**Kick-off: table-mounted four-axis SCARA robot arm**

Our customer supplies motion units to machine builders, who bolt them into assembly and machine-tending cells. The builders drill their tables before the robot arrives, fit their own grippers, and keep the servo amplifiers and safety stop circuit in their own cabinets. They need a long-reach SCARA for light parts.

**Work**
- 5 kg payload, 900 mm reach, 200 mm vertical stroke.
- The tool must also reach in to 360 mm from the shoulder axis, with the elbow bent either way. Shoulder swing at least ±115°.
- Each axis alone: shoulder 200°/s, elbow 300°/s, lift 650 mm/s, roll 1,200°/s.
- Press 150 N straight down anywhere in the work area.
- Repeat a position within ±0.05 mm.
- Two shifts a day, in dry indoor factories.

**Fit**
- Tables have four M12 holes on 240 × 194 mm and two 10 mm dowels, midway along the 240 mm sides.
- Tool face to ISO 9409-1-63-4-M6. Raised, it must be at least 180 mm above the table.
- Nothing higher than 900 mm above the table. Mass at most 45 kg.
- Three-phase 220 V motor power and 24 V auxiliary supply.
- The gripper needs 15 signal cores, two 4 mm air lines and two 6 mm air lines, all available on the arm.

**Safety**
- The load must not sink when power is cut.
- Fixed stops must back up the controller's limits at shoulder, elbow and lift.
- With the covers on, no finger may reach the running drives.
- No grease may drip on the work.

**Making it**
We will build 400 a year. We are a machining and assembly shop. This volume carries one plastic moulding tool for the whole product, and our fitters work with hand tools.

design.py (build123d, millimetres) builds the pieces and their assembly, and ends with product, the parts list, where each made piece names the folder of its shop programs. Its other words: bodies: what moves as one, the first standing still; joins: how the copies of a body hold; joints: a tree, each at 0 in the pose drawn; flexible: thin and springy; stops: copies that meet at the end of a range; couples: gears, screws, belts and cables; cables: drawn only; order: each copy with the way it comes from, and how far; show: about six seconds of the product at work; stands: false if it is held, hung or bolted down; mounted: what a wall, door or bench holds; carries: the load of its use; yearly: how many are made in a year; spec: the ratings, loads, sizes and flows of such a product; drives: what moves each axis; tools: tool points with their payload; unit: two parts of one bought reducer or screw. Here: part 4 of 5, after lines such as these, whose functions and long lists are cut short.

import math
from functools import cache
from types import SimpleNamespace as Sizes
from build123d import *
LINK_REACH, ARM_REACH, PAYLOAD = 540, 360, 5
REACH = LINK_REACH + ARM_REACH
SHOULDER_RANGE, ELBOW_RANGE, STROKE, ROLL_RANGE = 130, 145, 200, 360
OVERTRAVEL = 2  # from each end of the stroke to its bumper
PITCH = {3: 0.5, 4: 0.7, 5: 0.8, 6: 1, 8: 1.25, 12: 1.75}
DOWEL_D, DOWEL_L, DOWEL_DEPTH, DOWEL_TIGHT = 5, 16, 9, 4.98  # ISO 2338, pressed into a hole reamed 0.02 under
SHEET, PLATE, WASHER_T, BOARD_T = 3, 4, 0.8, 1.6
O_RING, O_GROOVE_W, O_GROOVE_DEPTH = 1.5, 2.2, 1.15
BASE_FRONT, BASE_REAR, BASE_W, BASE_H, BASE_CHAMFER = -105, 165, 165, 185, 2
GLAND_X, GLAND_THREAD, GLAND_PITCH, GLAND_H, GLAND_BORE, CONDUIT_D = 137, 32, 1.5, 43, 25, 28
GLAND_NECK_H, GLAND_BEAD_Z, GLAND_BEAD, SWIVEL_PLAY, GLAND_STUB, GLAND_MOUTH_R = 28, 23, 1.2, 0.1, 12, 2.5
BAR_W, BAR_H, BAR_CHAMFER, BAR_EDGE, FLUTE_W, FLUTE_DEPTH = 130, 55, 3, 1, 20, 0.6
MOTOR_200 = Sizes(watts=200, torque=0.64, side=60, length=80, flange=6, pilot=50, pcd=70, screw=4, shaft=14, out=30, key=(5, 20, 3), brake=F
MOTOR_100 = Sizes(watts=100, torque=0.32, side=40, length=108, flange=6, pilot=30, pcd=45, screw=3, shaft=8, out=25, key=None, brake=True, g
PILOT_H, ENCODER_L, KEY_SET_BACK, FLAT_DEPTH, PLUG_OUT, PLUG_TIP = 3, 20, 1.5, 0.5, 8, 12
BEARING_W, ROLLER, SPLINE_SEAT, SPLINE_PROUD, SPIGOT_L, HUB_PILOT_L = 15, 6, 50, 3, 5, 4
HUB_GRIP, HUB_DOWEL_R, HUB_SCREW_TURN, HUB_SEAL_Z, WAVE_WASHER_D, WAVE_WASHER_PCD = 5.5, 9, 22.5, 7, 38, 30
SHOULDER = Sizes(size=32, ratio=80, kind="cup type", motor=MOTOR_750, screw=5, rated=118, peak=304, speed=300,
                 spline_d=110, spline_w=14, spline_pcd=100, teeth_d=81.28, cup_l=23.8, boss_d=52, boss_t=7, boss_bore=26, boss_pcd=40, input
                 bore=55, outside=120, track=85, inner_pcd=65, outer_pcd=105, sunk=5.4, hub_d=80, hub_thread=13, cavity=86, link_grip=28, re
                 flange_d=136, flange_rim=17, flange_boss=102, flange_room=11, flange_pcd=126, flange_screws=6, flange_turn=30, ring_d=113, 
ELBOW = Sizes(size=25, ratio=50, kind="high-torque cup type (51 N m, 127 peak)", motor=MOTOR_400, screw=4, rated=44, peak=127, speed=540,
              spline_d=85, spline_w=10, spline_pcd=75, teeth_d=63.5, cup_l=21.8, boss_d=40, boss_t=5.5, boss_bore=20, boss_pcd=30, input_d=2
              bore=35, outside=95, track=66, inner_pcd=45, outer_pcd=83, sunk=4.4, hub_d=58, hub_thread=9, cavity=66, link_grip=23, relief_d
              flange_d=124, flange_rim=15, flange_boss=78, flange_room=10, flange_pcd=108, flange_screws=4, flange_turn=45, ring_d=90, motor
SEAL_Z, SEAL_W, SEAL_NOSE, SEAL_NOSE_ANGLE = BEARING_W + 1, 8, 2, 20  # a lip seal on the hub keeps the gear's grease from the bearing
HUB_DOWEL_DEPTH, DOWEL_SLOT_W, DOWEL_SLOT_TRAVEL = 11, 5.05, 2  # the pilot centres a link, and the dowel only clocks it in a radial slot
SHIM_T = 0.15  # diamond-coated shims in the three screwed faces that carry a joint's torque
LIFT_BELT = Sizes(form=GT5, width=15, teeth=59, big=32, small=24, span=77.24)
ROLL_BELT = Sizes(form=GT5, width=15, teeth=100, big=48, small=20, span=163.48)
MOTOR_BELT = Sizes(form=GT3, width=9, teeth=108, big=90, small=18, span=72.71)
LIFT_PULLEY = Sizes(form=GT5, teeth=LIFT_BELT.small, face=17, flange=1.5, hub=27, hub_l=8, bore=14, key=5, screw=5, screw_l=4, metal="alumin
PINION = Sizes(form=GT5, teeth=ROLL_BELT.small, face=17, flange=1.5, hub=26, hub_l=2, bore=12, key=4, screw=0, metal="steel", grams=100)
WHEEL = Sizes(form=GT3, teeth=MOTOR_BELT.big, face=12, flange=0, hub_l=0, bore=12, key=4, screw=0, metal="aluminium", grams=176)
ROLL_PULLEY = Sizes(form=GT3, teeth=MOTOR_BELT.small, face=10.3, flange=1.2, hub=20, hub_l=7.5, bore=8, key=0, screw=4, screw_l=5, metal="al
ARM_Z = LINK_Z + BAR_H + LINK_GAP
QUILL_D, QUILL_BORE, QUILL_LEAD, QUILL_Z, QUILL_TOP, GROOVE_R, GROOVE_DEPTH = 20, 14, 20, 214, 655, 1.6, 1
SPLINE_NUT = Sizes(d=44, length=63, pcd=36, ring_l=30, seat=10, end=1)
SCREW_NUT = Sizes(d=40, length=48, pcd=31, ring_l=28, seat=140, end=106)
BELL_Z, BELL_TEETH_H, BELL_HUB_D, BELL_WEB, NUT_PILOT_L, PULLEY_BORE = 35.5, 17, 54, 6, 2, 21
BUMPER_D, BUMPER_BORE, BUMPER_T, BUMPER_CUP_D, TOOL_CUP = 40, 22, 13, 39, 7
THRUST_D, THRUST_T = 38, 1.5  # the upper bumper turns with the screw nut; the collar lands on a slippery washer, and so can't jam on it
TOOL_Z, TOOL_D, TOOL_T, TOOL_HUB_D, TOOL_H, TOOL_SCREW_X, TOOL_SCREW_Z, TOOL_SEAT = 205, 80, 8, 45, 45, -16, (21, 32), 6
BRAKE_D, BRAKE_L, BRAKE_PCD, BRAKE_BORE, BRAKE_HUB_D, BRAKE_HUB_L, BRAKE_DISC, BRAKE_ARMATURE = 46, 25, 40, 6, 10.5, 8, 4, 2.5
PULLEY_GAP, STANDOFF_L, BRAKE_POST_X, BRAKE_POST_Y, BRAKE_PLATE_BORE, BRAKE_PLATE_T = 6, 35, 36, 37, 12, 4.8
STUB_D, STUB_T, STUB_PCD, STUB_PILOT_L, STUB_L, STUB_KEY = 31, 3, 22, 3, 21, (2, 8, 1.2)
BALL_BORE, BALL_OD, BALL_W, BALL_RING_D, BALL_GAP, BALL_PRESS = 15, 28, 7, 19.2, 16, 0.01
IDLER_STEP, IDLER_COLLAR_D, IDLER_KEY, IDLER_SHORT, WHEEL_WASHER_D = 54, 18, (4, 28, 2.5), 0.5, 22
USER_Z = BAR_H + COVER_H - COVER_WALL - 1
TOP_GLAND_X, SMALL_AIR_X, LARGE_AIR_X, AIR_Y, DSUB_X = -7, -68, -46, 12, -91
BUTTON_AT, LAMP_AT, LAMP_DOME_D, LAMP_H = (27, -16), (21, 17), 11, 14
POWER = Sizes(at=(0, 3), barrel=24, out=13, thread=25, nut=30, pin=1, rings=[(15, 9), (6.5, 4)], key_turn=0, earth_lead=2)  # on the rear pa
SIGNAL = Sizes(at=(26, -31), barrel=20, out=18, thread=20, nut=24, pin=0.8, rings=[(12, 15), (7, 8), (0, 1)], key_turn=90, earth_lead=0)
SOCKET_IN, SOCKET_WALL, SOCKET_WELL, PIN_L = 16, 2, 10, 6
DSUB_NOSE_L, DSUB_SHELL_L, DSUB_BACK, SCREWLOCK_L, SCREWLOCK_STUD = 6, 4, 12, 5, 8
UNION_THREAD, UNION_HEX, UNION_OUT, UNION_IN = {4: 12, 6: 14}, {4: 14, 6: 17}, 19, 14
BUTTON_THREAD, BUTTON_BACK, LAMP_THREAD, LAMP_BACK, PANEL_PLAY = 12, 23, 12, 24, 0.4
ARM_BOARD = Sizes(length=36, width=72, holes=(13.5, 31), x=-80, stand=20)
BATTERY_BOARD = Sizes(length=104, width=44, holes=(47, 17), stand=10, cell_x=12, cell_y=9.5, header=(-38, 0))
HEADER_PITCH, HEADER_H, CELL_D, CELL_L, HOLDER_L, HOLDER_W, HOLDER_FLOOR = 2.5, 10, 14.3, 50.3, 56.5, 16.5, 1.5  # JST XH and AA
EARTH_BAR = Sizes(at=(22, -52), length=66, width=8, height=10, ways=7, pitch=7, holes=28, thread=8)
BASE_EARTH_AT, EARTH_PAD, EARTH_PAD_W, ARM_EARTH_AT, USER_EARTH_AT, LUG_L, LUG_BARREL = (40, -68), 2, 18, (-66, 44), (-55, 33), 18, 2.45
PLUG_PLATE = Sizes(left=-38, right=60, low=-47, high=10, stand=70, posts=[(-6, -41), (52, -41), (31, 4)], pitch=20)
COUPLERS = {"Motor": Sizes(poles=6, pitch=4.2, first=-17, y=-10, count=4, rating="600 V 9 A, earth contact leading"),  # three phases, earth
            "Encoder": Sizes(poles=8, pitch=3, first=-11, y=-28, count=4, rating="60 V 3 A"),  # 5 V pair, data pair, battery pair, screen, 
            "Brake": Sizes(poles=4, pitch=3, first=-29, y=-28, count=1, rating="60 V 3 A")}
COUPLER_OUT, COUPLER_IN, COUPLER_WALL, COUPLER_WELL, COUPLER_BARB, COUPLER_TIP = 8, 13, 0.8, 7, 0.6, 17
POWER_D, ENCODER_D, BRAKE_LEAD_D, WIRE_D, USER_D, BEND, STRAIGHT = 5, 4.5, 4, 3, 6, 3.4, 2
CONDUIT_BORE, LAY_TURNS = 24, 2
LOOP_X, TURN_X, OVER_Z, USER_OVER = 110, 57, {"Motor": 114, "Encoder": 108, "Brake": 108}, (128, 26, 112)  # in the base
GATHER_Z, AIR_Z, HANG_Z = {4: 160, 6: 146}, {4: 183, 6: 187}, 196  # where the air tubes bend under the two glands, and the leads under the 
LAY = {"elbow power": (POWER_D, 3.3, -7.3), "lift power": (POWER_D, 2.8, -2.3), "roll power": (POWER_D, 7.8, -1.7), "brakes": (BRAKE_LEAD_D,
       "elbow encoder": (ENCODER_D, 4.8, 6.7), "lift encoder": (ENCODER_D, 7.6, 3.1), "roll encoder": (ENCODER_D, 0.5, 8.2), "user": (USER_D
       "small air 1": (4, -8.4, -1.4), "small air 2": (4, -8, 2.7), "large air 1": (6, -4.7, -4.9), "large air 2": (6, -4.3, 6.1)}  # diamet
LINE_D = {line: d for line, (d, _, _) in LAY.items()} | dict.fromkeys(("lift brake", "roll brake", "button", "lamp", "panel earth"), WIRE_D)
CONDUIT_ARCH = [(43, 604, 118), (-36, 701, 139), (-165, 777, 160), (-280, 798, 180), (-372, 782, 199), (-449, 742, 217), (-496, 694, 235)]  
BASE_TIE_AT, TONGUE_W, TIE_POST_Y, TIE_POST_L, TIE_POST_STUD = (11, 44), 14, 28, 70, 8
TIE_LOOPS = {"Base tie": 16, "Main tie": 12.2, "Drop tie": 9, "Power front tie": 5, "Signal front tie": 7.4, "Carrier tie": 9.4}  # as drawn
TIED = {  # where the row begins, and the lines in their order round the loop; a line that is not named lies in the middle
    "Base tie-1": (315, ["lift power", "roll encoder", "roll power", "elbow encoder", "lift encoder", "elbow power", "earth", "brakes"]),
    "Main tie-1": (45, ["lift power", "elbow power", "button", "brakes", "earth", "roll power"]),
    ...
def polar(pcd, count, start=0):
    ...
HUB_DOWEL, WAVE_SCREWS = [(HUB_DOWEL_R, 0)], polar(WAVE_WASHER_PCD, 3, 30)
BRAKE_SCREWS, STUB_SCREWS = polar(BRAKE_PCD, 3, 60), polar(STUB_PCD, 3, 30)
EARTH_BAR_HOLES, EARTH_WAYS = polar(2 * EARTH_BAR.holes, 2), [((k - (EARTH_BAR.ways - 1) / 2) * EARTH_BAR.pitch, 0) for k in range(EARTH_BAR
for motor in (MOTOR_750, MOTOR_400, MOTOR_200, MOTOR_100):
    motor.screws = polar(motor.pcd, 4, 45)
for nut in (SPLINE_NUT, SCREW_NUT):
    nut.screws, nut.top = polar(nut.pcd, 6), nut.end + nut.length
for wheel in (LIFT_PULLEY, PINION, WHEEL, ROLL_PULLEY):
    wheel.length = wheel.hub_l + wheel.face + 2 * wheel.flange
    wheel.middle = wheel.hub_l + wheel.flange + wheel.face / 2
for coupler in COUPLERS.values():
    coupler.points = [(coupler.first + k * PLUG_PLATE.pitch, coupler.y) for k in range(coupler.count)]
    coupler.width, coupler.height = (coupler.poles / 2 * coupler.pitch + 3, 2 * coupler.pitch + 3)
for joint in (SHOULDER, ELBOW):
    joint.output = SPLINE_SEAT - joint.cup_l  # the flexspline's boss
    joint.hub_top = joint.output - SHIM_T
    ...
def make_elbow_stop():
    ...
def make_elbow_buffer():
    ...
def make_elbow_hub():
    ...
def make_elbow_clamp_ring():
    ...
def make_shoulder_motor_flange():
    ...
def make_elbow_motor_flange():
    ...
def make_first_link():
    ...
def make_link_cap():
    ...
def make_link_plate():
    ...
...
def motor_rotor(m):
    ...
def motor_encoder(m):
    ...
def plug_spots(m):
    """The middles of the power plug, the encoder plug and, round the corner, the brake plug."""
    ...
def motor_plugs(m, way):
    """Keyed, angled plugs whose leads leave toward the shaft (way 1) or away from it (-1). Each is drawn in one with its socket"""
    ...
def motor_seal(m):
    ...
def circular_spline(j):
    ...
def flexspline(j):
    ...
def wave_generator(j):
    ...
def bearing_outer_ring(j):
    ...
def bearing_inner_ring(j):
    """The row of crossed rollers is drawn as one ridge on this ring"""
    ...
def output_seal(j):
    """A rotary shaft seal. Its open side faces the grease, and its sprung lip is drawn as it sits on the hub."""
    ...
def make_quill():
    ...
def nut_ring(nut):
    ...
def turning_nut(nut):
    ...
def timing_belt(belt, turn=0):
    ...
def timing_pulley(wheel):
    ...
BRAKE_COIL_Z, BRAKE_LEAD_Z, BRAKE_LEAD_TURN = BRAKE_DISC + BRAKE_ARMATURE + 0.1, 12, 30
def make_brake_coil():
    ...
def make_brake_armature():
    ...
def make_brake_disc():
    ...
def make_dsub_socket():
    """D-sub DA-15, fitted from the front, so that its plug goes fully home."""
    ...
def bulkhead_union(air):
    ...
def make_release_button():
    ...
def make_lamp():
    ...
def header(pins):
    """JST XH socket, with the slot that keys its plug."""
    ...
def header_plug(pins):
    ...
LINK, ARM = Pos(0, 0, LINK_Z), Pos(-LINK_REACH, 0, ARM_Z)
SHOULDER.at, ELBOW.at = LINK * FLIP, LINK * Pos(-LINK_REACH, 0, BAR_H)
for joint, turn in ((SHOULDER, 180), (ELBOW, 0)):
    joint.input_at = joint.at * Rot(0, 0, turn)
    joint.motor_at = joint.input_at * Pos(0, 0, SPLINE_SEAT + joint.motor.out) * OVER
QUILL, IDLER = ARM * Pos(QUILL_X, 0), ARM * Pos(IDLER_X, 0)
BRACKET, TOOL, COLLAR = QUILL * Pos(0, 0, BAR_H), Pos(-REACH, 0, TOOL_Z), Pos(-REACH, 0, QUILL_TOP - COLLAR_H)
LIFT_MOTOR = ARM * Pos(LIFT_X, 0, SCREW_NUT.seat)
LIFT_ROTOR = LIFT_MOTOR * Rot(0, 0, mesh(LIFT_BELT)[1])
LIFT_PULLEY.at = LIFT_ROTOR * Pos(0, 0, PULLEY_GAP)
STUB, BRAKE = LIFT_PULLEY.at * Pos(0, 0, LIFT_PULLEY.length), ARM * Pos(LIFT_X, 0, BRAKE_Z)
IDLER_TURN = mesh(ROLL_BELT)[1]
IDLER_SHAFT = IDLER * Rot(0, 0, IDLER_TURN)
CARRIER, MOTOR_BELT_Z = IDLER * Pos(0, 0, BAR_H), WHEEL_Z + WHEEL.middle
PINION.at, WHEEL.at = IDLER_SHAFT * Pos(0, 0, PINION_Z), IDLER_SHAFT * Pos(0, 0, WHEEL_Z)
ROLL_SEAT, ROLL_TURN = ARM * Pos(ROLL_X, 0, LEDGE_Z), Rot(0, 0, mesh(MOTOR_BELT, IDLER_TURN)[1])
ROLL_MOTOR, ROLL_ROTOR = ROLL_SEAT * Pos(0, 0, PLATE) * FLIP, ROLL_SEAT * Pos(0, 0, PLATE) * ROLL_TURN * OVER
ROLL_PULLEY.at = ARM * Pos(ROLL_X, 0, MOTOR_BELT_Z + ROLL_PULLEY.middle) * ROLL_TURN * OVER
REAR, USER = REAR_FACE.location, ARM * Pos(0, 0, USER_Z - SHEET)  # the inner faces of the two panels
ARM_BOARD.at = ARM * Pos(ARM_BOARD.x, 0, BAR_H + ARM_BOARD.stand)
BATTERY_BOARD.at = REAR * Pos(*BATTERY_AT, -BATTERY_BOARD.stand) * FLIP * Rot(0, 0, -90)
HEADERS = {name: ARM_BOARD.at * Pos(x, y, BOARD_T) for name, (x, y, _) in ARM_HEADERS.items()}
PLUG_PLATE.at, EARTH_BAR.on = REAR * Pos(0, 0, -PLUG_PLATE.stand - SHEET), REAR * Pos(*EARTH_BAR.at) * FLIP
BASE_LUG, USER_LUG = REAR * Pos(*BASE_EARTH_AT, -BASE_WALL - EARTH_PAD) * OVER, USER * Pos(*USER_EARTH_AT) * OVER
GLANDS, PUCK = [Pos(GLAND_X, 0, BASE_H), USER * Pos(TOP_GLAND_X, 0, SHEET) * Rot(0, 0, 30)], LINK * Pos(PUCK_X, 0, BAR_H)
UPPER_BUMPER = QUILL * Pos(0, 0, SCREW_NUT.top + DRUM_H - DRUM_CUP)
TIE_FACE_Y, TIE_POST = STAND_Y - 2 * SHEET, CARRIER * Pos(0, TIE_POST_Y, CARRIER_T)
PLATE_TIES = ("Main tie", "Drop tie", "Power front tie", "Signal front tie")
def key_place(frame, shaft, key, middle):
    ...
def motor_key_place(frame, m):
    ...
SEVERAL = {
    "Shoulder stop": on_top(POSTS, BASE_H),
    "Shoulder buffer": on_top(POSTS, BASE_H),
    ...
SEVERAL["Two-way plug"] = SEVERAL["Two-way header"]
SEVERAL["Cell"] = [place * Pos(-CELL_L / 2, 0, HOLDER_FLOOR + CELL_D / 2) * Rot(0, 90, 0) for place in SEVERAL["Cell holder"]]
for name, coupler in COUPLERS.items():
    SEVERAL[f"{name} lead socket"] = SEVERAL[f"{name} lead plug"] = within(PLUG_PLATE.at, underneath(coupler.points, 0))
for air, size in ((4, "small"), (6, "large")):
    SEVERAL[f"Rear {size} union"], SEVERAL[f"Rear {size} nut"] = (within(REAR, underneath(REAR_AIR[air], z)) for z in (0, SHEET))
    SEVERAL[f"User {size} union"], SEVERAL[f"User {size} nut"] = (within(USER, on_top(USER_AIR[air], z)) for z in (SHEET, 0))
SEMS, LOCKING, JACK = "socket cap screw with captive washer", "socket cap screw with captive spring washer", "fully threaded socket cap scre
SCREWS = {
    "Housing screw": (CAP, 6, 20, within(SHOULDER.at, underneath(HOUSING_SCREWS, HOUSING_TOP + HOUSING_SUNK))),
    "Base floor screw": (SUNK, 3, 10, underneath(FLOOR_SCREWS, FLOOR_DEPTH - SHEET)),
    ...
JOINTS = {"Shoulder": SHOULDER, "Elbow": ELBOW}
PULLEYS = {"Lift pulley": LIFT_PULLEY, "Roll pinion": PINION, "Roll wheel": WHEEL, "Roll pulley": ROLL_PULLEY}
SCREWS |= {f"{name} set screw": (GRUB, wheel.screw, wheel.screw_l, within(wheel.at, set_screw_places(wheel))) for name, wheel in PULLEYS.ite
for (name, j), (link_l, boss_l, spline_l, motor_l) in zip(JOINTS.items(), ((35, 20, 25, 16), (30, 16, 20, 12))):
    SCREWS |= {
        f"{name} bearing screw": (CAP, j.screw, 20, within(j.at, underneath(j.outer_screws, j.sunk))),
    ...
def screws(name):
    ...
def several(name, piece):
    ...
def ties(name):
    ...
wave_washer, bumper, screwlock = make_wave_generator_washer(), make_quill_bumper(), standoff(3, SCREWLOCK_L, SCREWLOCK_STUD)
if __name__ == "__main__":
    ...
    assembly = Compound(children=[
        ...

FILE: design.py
        *screws("Shoulder shaft screw"),  # Shoulder shaft screw
        SHOULDER.at * Pos(0, 0, SHOULDER.face) * make_shoulder_motor_flange(),  # Shoulder motor flange-1
        SHOULDER.at * Pos(0, 0, SHOULDER.face + O_GROOVE_DEPTH - O_RING / 2) * o_ring(SHOULDER.ring_d + 1),  # Shoulder flange seal-1
        *screws("Shoulder flange screw"),  # Shoulder flange screw
        SHOULDER.motor_at * Pos(0, 0, O_GROOVE_DEPTH - O_RING / 2) * o_ring(SHOULDER.motor_ring_d + 1),  # Shoulder motor seal-1
        SHOULDER.motor_at * motor_case(SHOULDER.motor, sealed=True),  # Shoulder motor-1
        SHOULDER.motor_at * motor_seal(SHOULDER.motor),  # Shoulder shaft seal-1
        SHOULDER.motor_at * motor_encoder(SHOULDER.motor),  # Shoulder encoder-1
        SHOULDER.motor_at * motor_plugs(SHOULDER.motor, 1),  # Shoulder plugs-1
        SHOULDER.motor_at * motor_rotor(SHOULDER.motor),  # Shoulder rotor-1
        motor_key_place(SHOULDER.motor_at, SHOULDER.motor) * parallel_key(SHOULDER.motor.key),  # Shoulder key-1
        *screws("Shoulder motor screw"),  # Shoulder motor screw

        LINK * make_first_link(),  # First link-1
        *several("Link cap", make_link_cap()),  # Link cap
        *screws("Link cap screw"),  # Link cap screw
        *screws("Elbow cap screw"),  # Elbow cap screw
        LINK * make_link_plate(),  # Link plate-1
        *screws("Link plate screw"),  # Link plate screw
        PUCK * make_elbow_stop(),  # Elbow stop-1
        PUCK * make_elbow_buffer(),  # Elbow buffer-1
        *screws("Elbow stop screw"),  # Elbow stop screw

        ARM * make_outer_arm_beam(),  # Outer arm beam-1
        ARM * make_beam_plate(),  # Beam plate-1
        *screws("Beam plate screw"),  # Beam plate screw
        ELBOW.at * output_seal(ELBOW),  # Elbow output seal-1
        ELBOW.at * bearing_outer_ring(ELBOW),  # Elbow bearing outer ring-1
        *screws("Elbow bearing screw"),  # Elbow bearing screw
        ELBOW.at * bearing_inner_ring(ELBOW),  # Elbow bearing inner ring-1
        ELBOW.at * make_elbow_hub(),  # Elbow hub-1
        *screws("Elbow hub screw"),  # Elbow hub screw
        ELBOW.at * Pos(0, 0, HUB_SEAL_Z) * o_ring(ELBOW.hub_ring),  # Elbow hub seal-1
        ELBOW.at * Pos(*HUB_DOWEL[0], HUB_DOWEL_DEPTH - SPIGOT_L - DOWEL_L) * make_dowel(),  # Elbow dowel-1
        *screws("Elbow link screw"),  # Elbow link screw
        *[ELBOW.at * Pos(0, 0, z) * ring_shim(ELBOW) for z in (BEARING_W, -SHIM_T)],  # Elbow ring shim
        ELBOW.at * Pos(0, 0, ELBOW.hub_top) * friction_shim(ELBOW.boss_bore + 0.2, ELBOW.boss_d, ELBOW.boss_pcd, HUB_SCREW_TURN, ELBOW.screw),  # Elbow boss shim-1
        ELBOW.at * flexspline(ELBOW),  # Elbow flexspline-1
        ELBOW.at * Pos(0, 0, ELBOW.output + ELBOW.boss_t) * make_elbow_clamp_ring(),  # Elbow clamp ring-1
        *screws("Elbow flexspline screw"),  # Elbow flexspline screw
        ELBOW.at * circular_spline(ELBOW),  # Elbow circular spline-1
        *screws("Elbow spline screw"),  # Elbow spline screw
        ELBOW.input_at * wave_generator(ELBOW),  # Elbow wave generator-1
        ELBOW.input_at * Pos(0, 0, SPLINE_SEAT - SHEET) * wave_washer,  # Wave generator washer-2
        *screws("Elbow washer screw"),  # Elbow washer screw
        *screws("Elbow shaft screw"),  # Elbow shaft screw
        ELBOW.at * Pos(0, 0, ELBOW.face) * make_elbow_motor_flange(),  # Elbow motor flange-1
        ELBOW.at * Pos(0, 0, ELBOW.face + O_GROOVE_DEPTH - O_RING / 2) * o_ring(ELBOW.ring_d + 1),  # Elbow flange seal-1
        *screws("Elbow flange screw"),  # Elbow flange screw
        ELBOW.motor_at * Pos(0, 0, O_GROOVE_DEPTH - O_RING / 2) * o_ring(ELBOW.motor_ring_d + 1),  # Elbow motor seal-1
        ELBOW.motor_at * motor_case(ELBOW.motor, sealed=True),  # Elbow motor-1
        ELBOW.motor_at * motor_seal(ELBOW.motor),  # Elbow shaft seal-1
        ELBOW.motor_at * motor_encoder(ELBOW.motor),  # Elbow encoder-1
        ELBOW.motor_at * motor_plugs(ELBOW.motor, 1),  # Elbow plugs-1
        ELBOW.motor_at * motor_rotor(ELBOW.motor),  # Elbow rotor-1
        motor_key_place(ELBOW.motor_at, ELBOW.motor) * parallel_key(ELBOW.motor.key),  # Elbow key-1
        *screws("Elbow motor screw"),  # Elbow motor screw

        Pos(-REACH, 0, QUILL_Z) * make_quill(),  # Quill-1
        COLLAR * make_top_collar(),  # Top collar-1
        *screws("Collar screw"),  # Collar screw
        TOOL * make_tool_flange(),  # Tool flange-1
        *screws("Tool flange screw"),  # Tool flange screw
        *screws("Tool flange set screw"),  # Tool flange set screw
        TOOL * Pos(0, 0, TOOL_H - TOOL_CUP) * bumper,  # Quill bumper-1
        UPPER_BUMPER * bumper,  # Quill bumper-2
        UPPER_BUMPER * Pos(0, 0, BUMPER_T) * tube(BUMPER_BORE, THRUST_D, THRUST_T),  # Thrust washer-1

        QUILL * nut_ring(SPLINE_NUT),  # Spline nut ring-1
        *screws("Spline ring screw"),  # Spline ring screw
        QUILL * turning_nut(SPLINE_NUT),  # Spline nut-1
        QUILL * Pos(0, 0, BELL_Z) * make_spline_nut_pulley(),  # Spline nut pulley-1
        *screws("Spline pulley screw"),  # Spline pulley screw
        QUILL * Pos(0, 0, PINION_Z + PINION.middle) * timing_belt(ROLL_BELT),  # Roll belt-1
        CARRIER * make_bearing_carrier(),  # Bearing carrier-1
        *screws("Carrier screw"),  # Carrier screw
        *screws("Carrier tension screw"),  # Carrier tension screw
        *several("Carrier tension nut", hexagon_nut(4)),  # Carrier tension nut
        *[IDLER * Pos(0, 0, z) * tube(BALL_RING_D + 0.1, BALL_OD, BALL_W) for z in BALL_Z],  # Ball bearing outer ring
        *[IDLER * Pos(0, 0, z) * tube(BALL_BORE, BALL_RING_D, BALL_W) for z in BALL_Z],  # Ball bearing inner ring
        IDLER * Pos(0, 0, BALL_Z[0] + BALL_W) * make_bearing_spacer(),  # Bearing spacer-1
        IDLER * Pos(0, 0, BAR_H + CIRCLIP_Z) * make_circlip(),  # Circlip-1
        IDLER_SHAFT * make_intermediate_shaft(),  # Intermediate shaft-1
        key_place(IDLER_SHAFT, PINION.bore, IDLER_KEY, IDLER_KEY_Z) * parallel_key(IDLER_KEY),  # Intermediate key-1
        PINION.at * timing_pulley(PINION),  # Roll pinion-1
        WHEEL.at * timing_pulley(WHEEL),  # Roll wheel-1
        WHEEL.at * Pos(0, 0, -SHEET) * make_wheel_washer(),  # Wheel washer-1
        *screws("Wheel screw"),  # Wheel screw
        IDLER * Pos(0, 0, MOTOR_BELT_Z) * timing_belt(MOTOR_BELT, IDLER_TURN),  # Roll motor belt-1
        ROLL_SEAT * make_roll_motor_plate(),  # Roll motor plate-1
        *screws("Roll plate screw"),  # Roll plate screw
        *screws("Roll tension screw"),  # Roll tension screw
        *several("Roll tension nut", hexagon_nut(4)),  # Roll tension nut
        ROLL_MOTOR * motor_case(MOTOR_100),  # Roll motor-1
        ROLL_MOTOR * motor_encoder(MOTOR_100),  # Roll encoder-1
        ROLL_MOTOR * motor_plugs(MOTOR_100, -1),  # Roll plugs-1
        ROLL_ROTOR * motor_rotor(MOTOR_100),  # Roll rotor-1
        *screws("Roll motor screw"),  # Roll motor screw
        ROLL_PULLEY.at * timing_pulley(ROLL_PULLEY),  # Roll pulley-1
        *screws("Roll pulley set screw"),  # Roll pulley set screw

        BRACKET * make_nut_bracket(),  # Nut bracket-1
        *several("Bracket dowel", make_dowel()),  # Bracket dowel
        *screws("Bracket screw"),  # Bracket screw
        QUILL * nut_ring(SCREW_NUT),  # Screw nut ring-1
        *screws("Screw ring screw"),  # Screw ring screw
        QUILL * turning_nut(SCREW_NUT),  # Screw nut-1
        QUILL * Pos(0, 0, SCREW_NUT.top) * make_screw_nut_pulley(),  # Screw nut pulley-1
        *screws("Screw pulley screw"),  # Screw pulley screw
        QUILL * Pos(0, 0, LIFT_PULLEY_Z + LIFT_PULLEY.middle) * timing_belt(LIFT_BELT),  # Lift belt-1
        LIFT_MOTOR * make_lift_motor_plate(),  # Lift motor plate-1
        *screws("Lift plate screw"),  # Lift plate screw
        *screws("Lift tension screw"),  # Lift tension screw
        *several("Lift tension nut", hexagon_nut(4)),  # Lift tension nut
        LIFT_MOTOR * motor_case(MOTOR_200),  # Lift motor-1
        LIFT_MOTOR * motor_encoder(MOTOR_200),  # Lift encoder-1
        LIFT_MOTOR * motor_plugs(MOTOR_200, 1),  # Lift plugs-1
        LIFT_ROTOR * motor_rotor(MOTOR_200),  # Lift rotor-1
        *screws("Lift motor screw"),  # Lift motor screw
        motor_key_place(LIFT_ROTOR, MOTOR_200) * parallel_key(MOTOR_200.key),  # Lift key-1
        LIFT_PULLEY.at * timing_pulley(LIFT_PULLEY),  # Lift pulley-1
        *screws("Lift pulley set screw"),  # Lift pulley set screw
        STUB * make_brake_stub(),  # Brake stub-1
        *screws("Stub screw"),  # Stub screw
        key_place(STUB, BRAKE_BORE, STUB_KEY, STUB_KEY_Z) * parallel_key(STUB_KEY),  # Stub key-1
        *several("Brake standoff", make_brake_standoff()),  # Brake standoff
        *screws("Brake standoff screw"),  # Brake standoff screw
        BRAKE * Pos(0, 0, -BRAKE_PLATE_T) * make_brake_plate(),  # Brake plate-1
        *screws("Brake plate screw"),  # Brake plate screw
        STUB * Pos(0, 0, BRAKE_Z - STUB_Z) * make_brake_disc(),  # Brake disc-1
        BRAKE * make_brake_armature(),  # Brake armature-1
        BRAKE * make_brake_coil(),  # Brake coil-1
        *screws("Brake screw"),  # Brake screw

        *several("Arm board standoff", standoff(3, ARM_BOARD.stand, 6)),  # Arm board standoff
        ARM_BOARD.at * make_arm_board(),  # Arm board-1
        *screws("Arm board screw"),  # Arm board screw
        HEADERS["J1"] * header(4),  # Four-way header-1
        HEADERS["J1"] * header_plug(4),  # Four-way plug-1
        *several("Two-way header", header(2)),  # Two-way header
        *several("Two-way plug", header_plug(2)),  # Two-way plug
        *screws("Arm earth screw"),  # Arm earth screw
        *several("Conduit stand", make_conduit_stand()),  # Conduit stand
        *screws("Stand screw"),  # Stand screw
        *several("Tie plate", make_tie_plate()),  # Tie plate
        *screws("Tie plate screw"),  # Tie plate screw
        *ties("Main tie"),  # Main tie
        *ties("Drop tie"),  # Drop tie
        *ties("Power front tie"),  # Power front tie
        *ties("Signal front tie"),  # Signal front tie
        *screws("Arm tie screw"),  # Arm tie screw
        TIE_POST * standoff(4, TIE_POST_L, TIE_POST_STUD),  # Tie post-1
        *ties("Carrier tie"),  # Carrier tie
        *screws("Carrier tie screw"),  # Carrier tie screw
        USER * make_user_panel(),  # User panel-1
        *screws("User panel screw"),  # User panel screw
        *screws("User earth screw"),  # User earth screw
        USER * Pos(TOP_GLAND_X, 0) * lock_nut(GLAND_THREAD, 36, 5),  # Gland nut-1
        USER * Pos(DSUB_X, 0, SHEET) * Rot(0, 0, 90) * make_dsub_socket(),  # User socket-2
        *several("User screwlock", screwlock),  # User screwlock
        *several("User screwlock nut", hexagon_nut(3)),  # User screwlock nut
        *several("User small union", bulkhead_union(4)),  # User small union
        *several("User small nut", lock_nut(UNION_THREAD[4], UNION_HEX[4], 4)),  # User small nut
        *several("User large union", bulkhead_union(6)),  # User large union
        *several("User large nut", lock_nut(UNION_THREAD[6], UNION_HEX[6], 4)),  # User large nut
        USER * Pos(*BUTTON_AT, SHEET) * make_release_button(),  # Brake release button-1
        USER * Pos(*BUTTON_AT) * lock_nut(BUTTON_THREAD, 14, 3),  # Button nut-1
        USER * Pos(*LAMP_AT, SHEET) * make_lamp(),  # Power lamp-1
        USER * Pos(*LAMP_AT) * lock_nut(LAMP_THREAD, 15, 4),  # Lamp nut-1

        ARM * Pos(0, 0, BAR_H) * make_cover(),  # Cover-1
        *screws("Cover screw"),  # Cover screw
        QUILL * Pos(0, 0, GUARD_FOOT_Z) * make_quill_guard(),  # Quill guard-1
    ])


# Harness
ABOVE, BELOW, BEHIND, AHEAD = [0, 0, 1], [0, 0, -1], [1, 0, 0], [-1, 0, 0]


def run(body, corners, d):
    """Points and headings along a lead that is laid from corner to corner and bent at each."""
    corners = [Vector(corner) for corner in corners]
    ways = [(b - a).normalized() for a, b in zip(corners, corners[1:])]
    points = [(corners[0], ways[0])]
    for corner, before, after in zip(corners[1:], ways, ways[1:]):
        half = math.radians(before.get_angle(after)) / 2
        reach, rise = BEND * d * math.tan(half), BEND * d * (1 / math.cos(half) - 1)
        points += [(corner - before * reach, before), (corner + (after - before).normalized() * rise, (before + after).normalized()), (corner + after * reach, after)]
    return [[body, list(point), list(way)] for point, way in points + [(corners[-1], ways[-1])]]


def laid(d, stations):
    """The corners of a lead that runs straight through each station, a point with its heading, and bends next to it."""
    corners = []
    for (a, leaving), (b, arriving) in zip(stations, stations[1:]):
        first, last = a, b
        for _ in range(20):
            before, after = (STRAIGHT + BEND * d * math.tan(math.radians(min(way.get_angle(last - first), 120)) / 2) for way in (leaving, arriving))
            first, last = (first + a + leaving * before) / 2, (last + b - arriving * after) / 2
        corners += [first, last]
    return [tuple(corner) for corner in (stations[0][0], *corners, stations[-1][0])]


def in_tie(copy, line):
    """A line's place in a tie; y is its axis."""
    (name, number), (start, row) = copy.split("-"), TIED[copy]
    middle, sizes = SEVERAL[name][int(number) - 1], [LINE_D[other] for other in row]
    if line not in row:
        return middle
    turn = start + 360 * (sum(sizes[:row.index(line)]) + LINE_D[line] / 2) / sum(sizes)
    return middle * Rot(0, turn, 0) * Pos((TIE_LOOPS[name] - LINE_D[line]) / 2, 0)


def tied(line, start, copies, end):
    """The corners of a line from a start through these ties to its end; each of the two is a place with a heading."""
    stations = [(start[0].position, Vector(start[1]))]
    for copy in copies:
        place = Plane(in_tie(copy, line))
        stations.append((place.origin, place.y_dir * math.copysign(1, place.y_dir.dot(place.origin - stations[-1][0]))))
    return laid(LINE_D[line], stations + [(end[0].position, Vector(end[1]))])


def plug_tips(frame, m, way):
    return [frame * spot * Pos(0, 0, way * PLUG_TIP) for spot in plug_spots(m)]


def spot(place):
    return tuple(place.position)


def socket_pin(socket, angle):
    return spot(REAR * Pos(*socket.at, SHEET - SOCKET_IN) * Pos(*polar(socket.thread - 8, 1, angle)[0]))


def earth_way(k):
    return spot(EARTH_BAR.on * Pos(*EARTH_WAYS[k], EARTH_BAR.height))


def lug_tip(lug):
    return lug * Pos(LUG_L, 0, LUG_BARREL)


def arch(out=0, y=0):
    """The conduit's bow, or the helix of a line that enters it so far toward the bow's outside and along y.
    It stands free between its glands, and is drawn swinging with the first link"""
    points, rate = [], 2 * LAY_TURNS
    for k, (x, z, heading) in enumerate(CONDUIT_ARCH):
        before, after = CONDUIT_ARCH[max(k - 1, 0)], CONDUIT_ARCH[min(k + 1, len(CONDUIT_ARCH) - 1)]
        slope = rate * math.radians(after[2] - before[2]) / math.dist(before[:2], after[:2])
        along = Vector(1, 0, 0).rotate(Axis.Y, -heading)
        aside = Vector(out, y, 0).rotate(Axis.Z, rate * (heading - 90)).rotate(Axis.Y, 90 - heading)
        points.append(["link", list(Vector(x, 0, z) + aside), list((along + along.cross(aside) * slope).normalized())])
    return points


def lead(d, finish, through):
    return {"d": d, "finish": finish, "through": through}


def from_panel(start, x=LOOP_X):
    """A line loops inward from the rear panel."""
    return [start, (x, *start[1:])]


def from_plug(name, k):
    """A line turns up from its plug and runs back over the plug plate."""
    x, y, z = spot(SEVERAL[f"{name} lead plug"][k] * Pos(0, 0, COUPLER_TIP))
    return [(x, y, z), (TURN_X, y, z), (TURN_X, y, OVER_Z[name])]


def through_conduit(line, finish, rise, fall):
    """rise and fall: its corners in the base and in the outer arm."""
    d, out, y = LAY[line]
    tops = (GLAND_X + out, y, BASE_H + GLAND_H), spot(USER * Pos(TOP_GLAND_X - out, y, SHEET + GLAND_H))
    return lead(d, finish, run("base", [*rise, tops[0]], d) + arch(out, y) + run("outer arm", [tops[1], *fall], d))


def moving_lead(line, finish, head, copies, end):
    """From the corners at its head through the base's tie and up the conduit. In the arm it hangs in a free bend, and goes through these ties to its end."""
    (d, out, y), tie = LAY[line], in_tie("Base tie-1", line).position
    under = (tie.X, tie.Y, max(head[-1][2], min(OVER_Z.values())) + 1)
    rise = laid(d, [(tie, Vector(ABOVE)), (Vector(GLAND_X + out, y, BASE_H - GLAND_STUB), Vector(ABOVE))])
    bend = ARM * Pos(TOP_GLAND_X - out, y, min(HANG_Z + BEND * d, USER_Z - GLAND_STUB) + STRAIGHT)
    return through_conduit(line, finish, [*head, under, *rise[1:-1]], tied(line, (bend, BELOW), copies, end)[1:])


def air_tube(line, rear, user):
    """It is not tied: its ends can turn in their unions."""
    (d, out, y), end = LAY[line], (user * Pos(0, 0, -UNION_IN)).position
    fall = [spot(ARM * Pos(TOP_GLAND_X - out, y, AIR_Z[d])), (end.X, end.Y, ARM_Z + AIR_Z[d]), tuple(end)]
    return through_conduit(line, AIR, [*from_panel(spot(rear * Pos(0, 0, UNION_OUT))), (GLAND_X + out, y, GATHER_Z[d])], fall)


def arm_lead(line, finish, start, copies, end):
    return lead(LINE_D[line], finish, run("outer arm", tied(line, start, copies, end), LINE_D[line]))


def in_base(d, finish, corners):
    return lead(d, finish, run("base", corners, d))


def to_shoulder(d, finish, head, place):
    start, (x, y, z) = head[0], spot(place)
    return in_base(d, finish, [start, (x, y, start[2]), (x, y, z)])


def to_coupler(d, finish, start, name, k, lower=0):
    """A short tail from the rear panel to the back of a socket on the plug plate."""
    x, y, z = spot(SEVERAL[f"{name} lead socket"][k] * Pos(0, lower, -COUPLER_IN))
    return in_base(d, finish, [start, (start[0] - 12, *start[1:]), (x + 12, y, z), (x, y, z)])


def looped(finish, start, end):
    """A wire between two points of the rear panel."""
    return in_base(WIRE_D, finish, [start, (LOOP_X + 15, *start[1:]), (LOOP_X + 15, *end[1:]), end])


def to_base_lug(start):
    x, y, z = spot(lug_tip(BASE_LUG))
    beside = y - BEND * WIRE_D - 0.5
    return in_base(WIRE_D, EARTH, [start, (LOOP_X + 15, *start[1:]), (LOOP_X + 15, beside, z), (x, beside, z), (x, y, z)])


def header_top(name):
    return HEADERS[name] * Pos(0, 0, HEADER_H)


ORANGE, GREEN, EARTH, AIR = "orange plastic", "green plastic", "yellow plastic", "blue plastic"
SHOULDER_TIPS, ELBOW_TIPS = plug_tips(SHOULDER.motor_at, SHOULDER.motor, 1), plug_tips(ELBOW.motor_at, ELBOW.motor, 1)
LIFT_TIPS, ROLL_TIPS = plug_tips(LIFT_MOTOR, MOTOR_200, 1), plug_tips(ROLL_MOTOR, MOTOR_100, -1)
BRAKE_LEAD = BRAKE * Rot(0, 0, BRAKE_LEAD_TURN) * Pos(BRAKE_D / 2, 0, BRAKE_LEAD_Z)
AIR_LINES = [(f"{size} air {k + 1}", rear, user) for size in ("small", "large") for k, (rear, user) in enumerate(zip(SEVERAL[f"Rear {size} union"], SEVERAL[f"User {size} union"]))]


# Product
def each(*names):
    """All copies of these pieces."""
    counts = {name: len(places) for name, places in SEVERAL.items()} | {name: len(screw[3]) for name, screw in SCREWS.items()}
    counts |= dict.fromkeys(["Ball bearing outer ring", "Ball bearing inner ring", "Shoulder ring shim", "Elbow ring shim"], 2)
    return [copy for name in names for copy in ([name] if name[-1].isdigit() else [f"{name}-{k + 1}" for k in range(counts.get(name, 1))])]


def of(name, *parts):
    return [f"{name} {part}" for part in parts]


def made(name, material, finish):
    return {name: {"folder": name.lower().replace(" ", "_"), "material": material, "finish": finish}}


def bought(name, material, finish, grams, threads=()):
    return {"bought": name, "material": material, "finish": finish, "grams": grams} | ({"threads": list(threads)} if threads else {})


def thread(size, start, end, points=((0, 0),), male=False, pitch=None):
    return [{"male": male, "d": size, "pitch": pitch or PITCH[size], "from": [x, y, start], "to": [x, y, end]} for x, y in points]


def screw_piece(standard, size, length):
    name, tip = f"{standard} M{size}x{length}", WASHER_T * (standard != JACK) - length
    return bought(name, "steel", "blackened steel", 1.4 + length / 10, thread(size, 0, tip, male=True)) if standard in (SEMS, LOCKING, JACK) else {"bought": name}

def motor_pieces(name, m):
    unit = f"AC servo motor 220 V {m.watts} W, {m.torque} N m at 3000 rpm, with absolute encoder" + " and 24 V 7 W holding brake" * m.brake
    return {f"{name} motor": bought(unit, "aluminium", "black paint", 0.64 * m.grams - 8),
            f"{name} rotor": bought(unit, "steel", "steel", 0.3 * m.grams, thread(5, m.out, m.out - 12) if m.key else ()),
            f"{name} encoder": bought(unit, "PBT", "dark red plastic", 0.06 * m.grams),
            f"{name} plugs": bought(unit, "PBT", "black plastic", 8)}


def key_piece(key):
    return bought(f"parallel key DIN6885 A {key[0]} x {key[0]} x {key[1]}, steel C45", "steel C45", "bright steel", round(key[0] ** 2 * (key[1] - 0.215 * key[0]) * 0.0078, 2))


def shim_piece(bore, outside):
    return bought(f"diamond-coated friction shim {bore} x {outside} x {SHIM_T}, eight holes", "steel", "nickel", round((outside ** 2 - bore ** 2) * SHIM_T * 0.006, 1))


def joint_pieces(name, j, spline_grams, bearing_grams):
    gear = f"strain wave gear set, {j.kind}, size {j.size}, ratio {j.ratio}, wave generator bored {j.motor.shaft} and tapped to order"
    bearing = f"crossed roller bearing {j.bore} x {j.outside} x {BEARING_W}, bolted rings, sealed"
    motor = motor_pieces(name, j.motor)
    return motor | {
        f"{name} shaft seal": bought(motor[f"{name} motor"]["bought"], "rubber NBR", "black rubber", 4),
        f"{name} circular spline": bought(gear, "steel", "steel", spline_grams[0]),
        f"{name} flexspline": bought(gear, "steel", "steel", spline_grams[1]),
        f"{name} wave generator": bought(gear, "steel", "steel", spline_grams[2], thread(3, SPLINE_SEAT, SPLINE_SEAT + 7, WAVE_SCREWS)),
        f"{name} bearing outer ring": bought(bearing, "steel", "steel", bearing_grams[0]),
        f"{name} bearing inner ring": bought(bearing, "steel", "steel", bearing_grams[1], thread(j.screw, 0, BEARING_W, j.inner_screws)),
        f"{name} key": key_piece(j.motor.key),
        f"{name} dowel": DOWEL,
        f"{name} hub seal": {"bought": f"ORING {j.hub_ring}x{O_RING}"},
        f"{name} flange seal": {"bought": f"ORING {j.ring_d + 1}x{O_RING}"},
        f"{name} motor seal": {"bought": f"ORING {j.motor_ring_d + 1}x{O_RING}"},
        f"{name} output seal": bought(f"rotary shaft seal {j.hub_d} x {j.seal_d} x {SEAL_W}, type A, NBR", "rubber NBR", "black rubber", round(0.3 * j.seal_d)),
        f"{name} ring shim": shim_piece(j.bore, j.hub_d),
        f"{name} boss shim": shim_piece(j.boss_bore, j.boss_d),
        **made(f"{name} hub", "steel C45", "blackened steel"),
        **made(f"{name} clamp ring", "mild steel S235", "blackened steel"),
        **made(f"{name} motor flange", "aluminium 6061-T6", "aluminium")}


def pulley_piece(wheel):
    holes = [{"male": False, "d": wheel.screw, "pitch": PITCH[wheel.screw], "from": [x * wheel.hub / 2, y * wheel.hub / 2, wheel.hub_l / 2], "to": [x * wheel.bore / 2, y * wheel.bore / 2, wheel.hub_l / 2]}
             for x, y in ((0, 1), (-1, 0)) if wheel.screw]
    holes += thread(3, wheel.length, wheel.length - 8, STUB_SCREWS) if wheel is LIFT_PULLEY else []
    name = f"{'flanged' if wheel.flange else 'plain'} timing pulley {wheel.form.pitch}GT, {wheel.teeth} teeth, bore {wheel.bore}" + " with keyway" * bool(wheel.key)
    return bought(name, wheel.metal, wheel.metal, wheel.grams, holes)


def belt_piece(belt):
    length = belt.teeth * belt.form.pitch
    return bought(f"timing belt {length}-{belt.form.pitch}GT-{belt.width}", "rubber CR", "black rubber", round(length * belt.width * belt.form.pitch * 0.0008))


def socket_piece(socket, name, grams):
    return bought(f"round panel connector M{socket.thread}, metal shell, {name}", "zinc", "black paint", grams, thread(socket.thread, 0, -SOCKET_IN, male=True, pitch=1))


def nut_piece(size, pitch, height, material, finish, grams):
    return bought(f"panel lock nut M{size} x {pitch}", material, finish, grams, thread(size, 0, -height, pitch=pitch))


def standoff_piece(size, length, stud=0):
    depth = standoff_thread(size, length, stud)
    threads = thread(size, length, length - depth) + (thread(size, 0, -stud, male=True) if stud else thread(size, 0, depth))
    return bought(f"hexagon standoff M{size} x {length}" + (f" + {stud}" if stud else ""), "brass", "nickel", round(size ** 2 * length / 50, 1), threads)


def put(names, way=None, travel=None):
    names = [names] if isinstance(names, str) else names
    step = {"put": [copy for name in names for copy in ([name] if name[0] == "@" else each(name))]}
    return step | ({"from": way, "travel": travel} if way else {})


def driven(*names):
    """Screws go in along their own axes."""
    steps = []
    for name in names:
        _, _, length, places = SCREWS[name]
        ways = [[round(v, 4) for v in Plane(place).z_dir] for place in places]
        for way in [way for k, way in enumerate(ways) if way not in ways[:k]]:
            steps.append({"put": [copy for copy, its in zip(each(name), ways) if its == way], "from": way, "travel": length + 5})
    return steps


def wound(belt):
    """An endless belt is hooked over the motor's pulley, slipped on the large one, which has no flange, and drawn tight by the tension screws."""
    return {"put": each(belt), "in_place": "wound"}


def key_way(frame):
    return list(Plane(frame).y_dir)


def joint_motor_steps(name, j, washer, out):
    """The motor with its flange and wave generator; out is the way its shaft points."""
    return {"group": f"{name} drive", "steps": [
        put(of(name, "motor", "rotor", "encoder", "plugs", "shaft seal")), put(f"{name} motor seal", out, 45), put(f"{name} motor flange", out, 50), *driven(f"{name} motor screw"),
        put(f"{name} key", key_way(j.motor_at), 8), put(f"{name} wave generator", out, 40), put(washer, out, 20), *driven(*of(name, "washer screw", "shaft screw")),
        put(f"{name} flange seal", out, 20)]}


def joint_gear_steps(name, out, back):
    """Seal, bearing with hub, and splines go into the housing that is already there. The hub enters the seal from its dry side."""
    return [put(f"{name} output seal", out, 30), put(f"@{name} output", out, 40), *driven(f"{name} bearing screw"),
            put(f"{name} boss shim", back, 50), put(f"{name} flexspline", back, 50), put(f"{name} clamp ring", back, 50), *driven(f"{name} flexspline screw"),
            put(f"{name} circular spline", back, 25), *driven(f"{name} spline screw")]


def output_steps(name, out):
    return {"group": f"{name} output", "steps": [
        put(f"{name} hub"), put(f"{name} dowel", out, 15), put(f"{name} ring shim-1", out, 30), put(f"{name} hub seal", out, 25),
        put(of(name, "bearing outer ring", "bearing inner ring"), out, 30), *driven(f"{name} hub screw"), put(f"{name} ring shim-2", out, 20)]}


def stand_steps(number, stand, front_tie, side):
    """A stand with its tie plate. The ties are screwed on open, and drawn tight once the leads lie in them."""
    return {"group": f"stand {number}", "steps": [
        put(f"Tie plate-{number}"), put([f"Main tie-{number}", f"Drop tie-{number}", front_tie], [0, -side, 0], 10), driven("Arm tie screw")[number - 1],
        put(stand, [0, side, 0], 25), driven("Tie plate screw")[number - 1]]}


def hinge(name, on, moves, frame, limit=None):
    return {"name": name, "type": "hinge", "on": on, "moves": moves, "at": list(frame.position), "axis": ABOVE} | ({"range": [-limit, limit]} if limit else {})


def swing(shoulder, elbow, roll):
    gland = (Rot(0, 0, shoulder) * ARM * Rot(0, 0, elbow) * Pos(TOP_GLAND_X, 0)).position
    bow = round(math.degrees(math.atan2(-gland.Y, GLAND_X - gland.X)))
    return {"shoulder": shoulder, "elbow": elbow, "roll": roll, "base swivel": bow, "arm swivel": bow - shoulder - elbow}


DOWEL = {"bought": f"ISO2338 {DOWEL_D}x{DOWEL_L}"}
SPLINE_UNIT, BRAKE_UNIT = f"rotary ball screw spline {QUILL_D} x {QUILL_LEAD}, hollow shaft", "spring-applied brake 24 V 7 W, 0.5 N m"
GLAND_UNIT = f"swivel conduit gland M32 x 1.5 for {CONDUIT_D} x {CONDUIT_BORE} conduit, open bore"
BUTTON_UNIT, LAMP_UNIT = "flush momentary push button M12, 36 V 2 A, with its nut", "LED panel lamp M12 with a domed lens, 24 V 15 mA"
OUTPUT_PARTS = ("bearing inner ring", "hub", "hub seal", "ring shim", "boss shim", "hub screw", "link screw", "dowel", "flexspline", "clamp ring", "flexspline screw")
ROTOR_PARTS = ("rotor", "key", "wave generator", "washer screw", "shaft screw")
MOTOR_PARTS = ("motor", "encoder", "plugs", "motor screw")
SILVER, GREY, AMBER = "anodised aluminium", "#c9cacd paint", "#b39a55 plastic"
LEAD_SOCKETS, LEAD_PLUGS = ([f"{name} lead {half}" for name in COUPLERS] for half in ("socket", "plug"))

product = {
    "name": "Four-axis SCARA robot, 900 mm reach",
    "yearly": 400,
    "pieces": {
        **made("Base", "aluminium A356", GREY),
        **made("Base floor", "aluminium 5052-H32", SILVER),
        **made("Rear panel", "mild steel S235", GREY),
        **made("Plug plate", "aluminium 5052-H32", "aluminium"),
        **made("Shoulder stop", "alloy steel 42CrMo4", "zinc steel"),
        **made("Elbow stop", "alloy steel 42CrMo4", "zinc steel"),
        **made("Shoulder buffer", "TPU", AMBER),
        **made("Elbow buffer", "TPU", AMBER),
        **made("Shoulder housing", "aluminium 6061-T6", SILVER),
        **made("Wave generator washer", "mild steel S235", "blackened steel"),
        **made("First link", "aluminium 6061-T6", SILVER),
        **made("Link cap", "aluminium 5052-H32", SILVER),
        **made("Link plate", "aluminium 5052-H32", SILVER),
        **made("Outer arm beam", "aluminium 6061-T6", SILVER),
        **made("Beam plate", "aluminium 5052-H32", SILVER),
        **made("Nut bracket", "aluminium 6061-T6", "aluminium"),
        **made("Lift motor plate", "mild steel S235", "zinc steel"),
        **made("Roll motor plate", "mild steel S235", "zinc steel"),
        **made("Brake plate", "steel C45", "blackened steel"),
        **made("Brake standoff", "free-cutting steel 11SMnPb30", "blackened steel"),
        **made("Brake stub", "steel C45", "blackened steel"),
        **made("Bearing carrier", "aluminium 6061-T6", "aluminium"),
        **made("Bearing spacer", "aluminium 6061-T6", "aluminium"),
        **made("Intermediate shaft", "steel C45", "steel"),
        **made("Wheel washer", "mild steel S235", "blackened steel"),
        **made("Spline nut pulley", "aluminium 6061-T6", SILVER),
        **made("Screw nut pulley", "aluminium 6061-T6", SILVER),
        **made("Top collar", "steel C45", "nickel"),
        **made("Tool flange", "steel C45", "nickel"),
        **made("Quill bumper", "rubber NBR", "black rubber"),
        **made("Conduit stand", "structural steel S355", "zinc steel"),
        **made("User panel", "mild steel S235", "#e4e4e6 paint"),
        **made("Cover", "ABS V0", "#ececee plastic"),
        **made("Quill guard", "ABS V0", "#ececee plastic"),
        **made("Arm board", "FR4", "green plastic"),
        **made("Battery board", "FR4", "green plastic"),
        **made("Tie plate", "mild steel S235", "zinc steel"),
        **joint_pieces("Shoulder", SHOULDER, (445, 178, 267), (631, 369)),
        **joint_pieces("Elbow", ELBOW, (210, 84, 126), (371, 249)),
        **motor_pieces("Lift", MOTOR_200),
        **motor_pieces("Roll", MOTOR_100),
        "Quill": bought(SPLINE_UNIT, "steel", "steel", 510),
        "Spline nut": bought(SPLINE_UNIT, "steel", "steel", 340, thread(5, SPLINE_NUT.top, SPLINE_NUT.top - 8, SPLINE_NUT.screws)),
        "Spline nut ring": bought(SPLINE_UNIT, "steel", "steel", 170),
        "Screw nut": bought(SPLINE_UNIT, "steel", "steel", 300, thread(5, SCREW_NUT.top, SCREW_NUT.top - 8, SCREW_NUT.screws)),
        "Screw nut ring": bought(SPLINE_UNIT, "steel", "steel", 240),
        "Brake coil": bought(BRAKE_UNIT, "steel", "zinc steel", 148),
        "Brake armature": bought(BRAKE_UNIT, "steel", "zinc steel", 29),
        "Brake disc": bought(BRAKE_UNIT, "steel", "dark grey paint", 13),
        "Lift belt": belt_piece(LIFT_BELT),
        "Roll belt": belt_piece(ROLL_BELT),
        "Roll motor belt": belt_piece(MOTOR_BELT),
        **{name: pulley_piece(wheel) for name, wheel in PULLEYS.items()},
        "Ball bearing outer ring": {"bought": "BEARING 6902"},
        "Ball bearing inner ring": {"bought": "BEARING 6902"},
        "Circlip": bought("bore circlip DIN 472 28 x 1.2, groove 29.4 x 1.3", "spring steel", "blackened steel", 1.8) | {"flexible": True},
        "Lift key": key_piece(MOTOR_200.key),
        "Stub key": key_piece(STUB_KEY),
        "Intermediate key": key_piece(IDLER_KEY),
        "Thrust washer": bought(f"PTFE-lined steel thrust washer {BUMPER_BORE} x {THRUST_D} x {THRUST_T}", "steel", "dark grey paint", 8),
        "Housing dowel": DOWEL,
        "Bracket dowel": DOWEL,
        "Plug plate standoff": standoff_piece(4, PLUG_PLATE.stand),
        "Arm board standoff": standoff_piece(3, ARM_BOARD.stand, 6),
        "Battery standoff": standoff_piece(3, BATTERY_BOARD.stand),
        "Tie post": standoff_piece(4, TIE_POST_L, TIE_POST_STUD),
        **{name: bought(f"nylon cable tie with M4 screw eye, 3.6 x 150, 180 N, closed to a {loop} mm loop", "pa66", "natural white nylon", 0.81) for name, loop in TIE_LOOPS.items()},
        "Conduit gland": bought(GLAND_UNIT, "PA6", "black plastic", 28, thread(GLAND_THREAD, 0, -GLAND_STUB, male=True, pitch=GLAND_PITCH)),
        "Gland swivel": bought(GLAND_UNIT, "PA6", "black plastic", 26),
        "Gland nut": nut_piece(GLAND_THREAD, GLAND_PITCH, 5, "PA6", "black plastic", 3),
        "Power socket": socket_piece(POWER, "12 poles and a leading earth pin, 400 V 7.5 A, 15 A for 3 s", 55),
        "Signal socket": socket_piece(SIGNAL, "24 poles, 60 V 3 A", 38),
        "Power socket nut": nut_piece(POWER.thread, 1, 4, "brass", "nickel", 9),
        "Socket nut": nut_piece(SIGNAL.thread, 1, 4, "brass", "nickel", 6),
        **{f"{name} lead {half}": bought(f"keyed wire-to-wire {kind}, {c.poles} poles at {c.pitch} mm, {c.rating}", "PA6", "white plastic", 2)
           for name, c in COUPLERS.items() for half, kind in (("socket", "socket with panel ears"), ("plug", "plug"))},
        "Earth bar": bought(f"brass earth bar, {EARTH_BAR.ways} ways for 2.5 mm2, with its terminal screws", "brass", "brass", 40, thread(4, 0, EARTH_BAR.thread, EARTH_BAR_HOLES)),
        "User socket": bought("D-sub connector DA-15 with click-in crimp contacts, 15 poles, 3 A", "steel", "nickel", 12),
        **{f"{panel} screwlock": standoff_piece(3, SCREWLOCK_L, SCREWLOCK_STUD) for panel in ("Rear", "User")},
        **{f"{panel} screwlock nut": {"bought": "ISO4032 M3"} for panel in ("Rear", "User")},
        **{name: {"bought": "ISO4032 M4"} for name in ("Roll tension nut", "Lift tension nut", "Carrier tension nut")},
        **{f"{panel} {size} union": bought(f"push-in bulkhead union for {air} mm tube", "brass", "nickel", 4 * air, thread(UNION_THREAD[air], 0, -UNION_IN, male=True, pitch=1))
           for panel in ("Rear", "User") for air, size in ((4, "small"), (6, "large"))},
        **{f"{panel} {size} nut": nut_piece(UNION_THREAD[air], 1, 4, "brass", "nickel", air / 2) for panel in ("Rear", "User") for air, size in ((4, "small"), (6, "large"))},
        "Brake release button": bought(BUTTON_UNIT, "stainless steel 304", "stainless steel", 5.8, thread(BUTTON_THREAD, 0, -12, male=True, pitch=0.75)),
        "Button nut": bought(BUTTON_UNIT, "brass", "nickel", 1.1, thread(BUTTON_THREAD, 0, -3, pitch=0.75)),
        "Power lamp": bought(LAMP_UNIT, "PC", "white plastic", 5, thread(LAMP_THREAD, 0, -22, male=True, pitch=1)),
        "Lamp nut": nut_piece(LAMP_THREAD, 1, 4, "brass", "nickel", 2.7),
        "Earth lug": bought("crimp ring terminal M4 with locking teeth, 1.5 mm2", "copper", "tin", 1),
        "Cell holder": bought("AA cell holder for boards, Keystone 2460", "PP", "black plastic", 5),
        "Cell": bought("lithium thionyl chloride primary cell 3.6 V 2.4 Ah, size AA", "steel", "purple plastic", 18),
        **{f"{name} header": bought(f"JST XH header, {pins} poles, 3 A", "PA6", "white plastic", 0.3) for name, pins in (("Battery", 2), ("Two-way", 2), ("Four-way", 4))},
        **{f"{name} plug": bought(f"JST XH plug, {pins} poles, 3 A", "PA6", "white plastic", 0.3) for name, pins in (("Battery", 2), ("Two-way", 2), ("Four-way", 4))},
        **{name: screw_piece(*screw[:3]) for name, screw in SCREWS.items()},
    },
    "bodies": {
        "base": each("Base"),
        "link": each("First link", "Link cap", "Link cap screw", "Elbow cap screw", "Link plate", "Link plate screw", "Elbow stop", "Elbow stop screw", "Elbow buffer", *of("Shoulder", *OUTPUT_PARTS), *of("Elbow", *OUTPUT_PARTS)),
        "outer arm": each(
            "Outer arm beam", "Beam plate", "Beam plate screw",
            *of("Elbow", "bearing outer ring", "bearing screw", "circular spline", "spline screw", "motor flange", "flange screw", "flange seal", "motor seal", "output seal", "shaft seal", *MOTOR_PARTS),
            "Spline nut ring", "Spline ring screw", "Bearing carrier", *of("Carrier", "screw", "tension screw", "tension nut"), "Ball bearing outer ring", "Bearing spacer", "Circlip", "Roll motor belt",
            *of("Roll", "belt", "motor plate", "plate screw", "tension screw", "tension nut", *MOTOR_PARTS), *of("Lift", "belt", "motor plate", "plate screw", "tension screw", "tension nut", *MOTOR_PARTS),
            "Nut bracket", "Bracket dowel", "Bracket screw", "Screw nut ring", "Screw ring screw", *of("Brake", "standoff", "standoff screw", "plate", "plate screw", "armature", "coil", "screw"),
            *of("Arm", "board", "board standoff", "board screw", "earth screw"), "Four-way header", "Four-way plug", "Two-way header", "Two-way plug", "Earth lug-2", "Earth lug-3", "Earth lug-4", "Conduit stand", "Stand screw",
            *of("Tie", "plate", "plate screw", "post"), *PLATE_TIES, "Arm tie screw", "Carrier tie", "Carrier tie screw",
            *of("User", "panel", "panel screw", "earth screw", "socket-2", "screwlock", "screwlock nut", "small union", "small nut", "large union", "large nut"), "Conduit gland-2", "Gland nut",
            "Brake release button", "Button nut", "Power lamp", "Lamp nut", "Cover", "Cover screw", "Quill guard"),
        "spline nut": each("Spline nut", "Spline nut pulley", "Spline pulley screw"),
        "quill": each("Quill", "Top collar", "Collar screw", "Tool flange", "Tool flange screw", "Tool flange set screw", "Quill bumper-1"),
        "screw nut": each("Screw nut", "Screw nut pulley", "Screw pulley screw", "Quill bumper-2", "Thrust washer"),
        "shoulder rotor": each(*of("Shoulder", *ROTOR_PARTS), "Wave generator washer-1"),
        "elbow rotor": each(*of("Elbow", *ROTOR_PARTS), "Wave generator washer-2"),
        "lift rotor": each(*of("Lift", "rotor", "key", "pulley", "pulley set screw"), "Brake stub", "Stub screw", "Stub key", "Brake disc"),
        "intermediate shaft": each("Intermediate shaft", "Ball bearing inner ring", "Intermediate key", "Roll pinion", "Roll wheel", "Wheel washer", "Wheel screw"),
        "roll rotor": each(*of("Roll", "rotor", "pulley", "pulley set screw")),
        "base swivel": ["Gland swivel-1"],
        "arm swivel": ["Gland swivel-2"],
    },
    "joins": [
        ["Housing dowel-1", "Base-1", "press"],
        *[[f"{name} dowel-1", f"{name} hub-1", "press"] for name in JOINTS],
        *[[dowel, "Outer arm beam-1", "press"] for dowel in each("Bracket dowel")],
        *[[ring, "Intermediate shaft-1", "press"] for ring in each("Ball bearing inner ring")],
        ["Top collar-1", "Quill-1", "clamp"],
        ["Tool flange-1", "Quill-1", "clamp"],
        ["Quill bumper-1", "Tool flange-1", "press"],
        ["Quill bumper-2", "Screw nut pulley-1", "press"],
        ["Thrust washer-1", "Quill bumper-2", "glue"],
        ["Quill guard-1", "Cover-1", "glue"],
        ["Link plate-1", "First link-1", "glue"],
        *[[buffer, stop, "press"] for buffer, stop in zip(each("Shoulder buffer", "Elbow buffer"), each("Shoulder stop", "Elbow stop"))],
        ["Shoulder output seal-1", "Shoulder housing-1", "press"],
        ["Elbow output seal-1", "Outer arm beam-1", "press"],
        *[[socket, "Plug plate-1", "snap"] for socket in each(*LEAD_SOCKETS)],
        *[[part, "Battery board-1", "solder"] for part in each("Cell holder", "Battery header")],
        *[[part, "Arm board-1", "solder"] for part in each("Four-way header", "Two-way header")],
        # The plugs hold by their contacts and two small latching ribs, which are not drawn
        *[[plug, socket, "press"] for plug, socket in zip(each("Battery plug", "Four-way plug", "Two-way plug", *LEAD_PLUGS), each("Battery header", "Four-way header", "Two-way header", *LEAD_SOCKETS))],
        *[[cell, holder, "snap"] for cell, holder in zip(each("Cell"), each("Cell holder"))],
    ],
    # The ranges of the hinges are the controller's. The buffers stand 2.1 degrees beyond the shoulder's and 1.2 beyond the elbow's.
    "joints": [
        hinge("shoulder", "base", "link", SHOULDER.at, SHOULDER_RANGE),
        hinge("elbow", "link", "outer arm", ELBOW.at, ELBOW_RANGE),
        hinge("roll", "outer arm", "spline nut", QUILL, ROLL_RANGE),
        {"name": "lift", "type": "slide", "on": "spline nut", "moves": "quill", "at": list(QUILL.position), "axis": ABOVE, "range": [-STROKE - OVERTRAVEL, OVERTRAVEL]},
        hinge("screw nut", "outer arm", "screw nut", QUILL * Pos(0, 0, SCREW_NUT.seat)),
        hinge("shoulder rotor", "base", "shoulder rotor", SHOULDER.motor_at),
        hinge("elbow rotor", "outer arm", "elbow rotor", ELBOW.motor_at),
        hinge("lift rotor", "outer arm", "lift rotor", LIFT_MOTOR),
        hinge("intermediate shaft", "outer arm", "intermediate shaft", IDLER * Pos(0, 0, BALL_Z[1])),
        hinge("roll rotor", "outer arm", "roll rotor", ROLL_MOTOR),
        hinge("base swivel", "base", "base swivel", GLANDS[0] * Pos(0, 0, GLAND_BEAD_Z)),
        hinge("arm swivel", "outer arm", "arm swivel", GLANDS[1] * Pos(0, 0, GLAND_BEAD_Z)),
    ],
    "stops": [
        {"joint": "lift", "at": OVERTRAVEL, "between": ["Quill bumper-1", "Spline nut-1"]},
        {"joint": "lift", "at": -STROKE - OVERTRAVEL, "between": ["Top collar-1", "Thrust washer-1"]},
    ],
    "couples": [
        {"follows": "shoulder rotor", "drive": "shoulder", "ratio": -SHOULDER.ratio, "between": ["Shoulder wave generator-1", "Shoulder flexspline-1"], "unit": True},
        {"follows": "elbow rotor", "drive": "elbow", "ratio": ELBOW.ratio, "between": ["Elbow wave generator-1", "Elbow flexspline-1"], "unit": True},
        # The screw nut also turns one to one with the roll, so that the quill keeps its height; only the lift's share is coupled
        {"follows": "screw nut", "drive": "lift", "ratio": -360 / QUILL_LEAD, "between": ["Screw nut-1", "Quill-1"], "unit": True},
        {"follows": "lift rotor", "drive": "screw nut", "between": ["Lift pulley-1", "Screw nut pulley-1"], "belt": "Lift belt-1"},
        {"follows": "intermediate shaft", "drive": "roll", "between": ["Roll pinion-1", "Spline nut pulley-1"], "belt": "Roll belt-1"},
        {"follows": "roll rotor", "drive": "intermediate shaft", "between": ["Roll pulley-1", "Roll wheel-1"], "belt": "Roll motor belt-1"},
    ],
    # Speeds and torques are each axis' own limits; in a move of both, the controller keeps shoulder and elbow under their peak torques.
    "drives": [
        *[{"joint": name.lower(), "by": each(*of(name, "motor", "rotor")), "rated": j.rated, "peak": j.peak, "speed": j.speed, "brake": False} for name, j in JOINTS.items()],
        {"joint": "lift", "by": each("Lift motor", "Lift rotor"), "rated": 225, "peak": 670, "speed": 1120, "brake": True, "with": "roll"},
        {"joint": "roll", "by": each("Roll motor", "Roll rotor"), "rated": 3.4, "peak": 10, "speed": 1500, "brake": True},  # or the load would spiral down through the braked screw nut
    ],
    "tools": [{"on": "Tool flange-1", "at": list(TOOL.position), "payload_kg": PAYLOAD}],
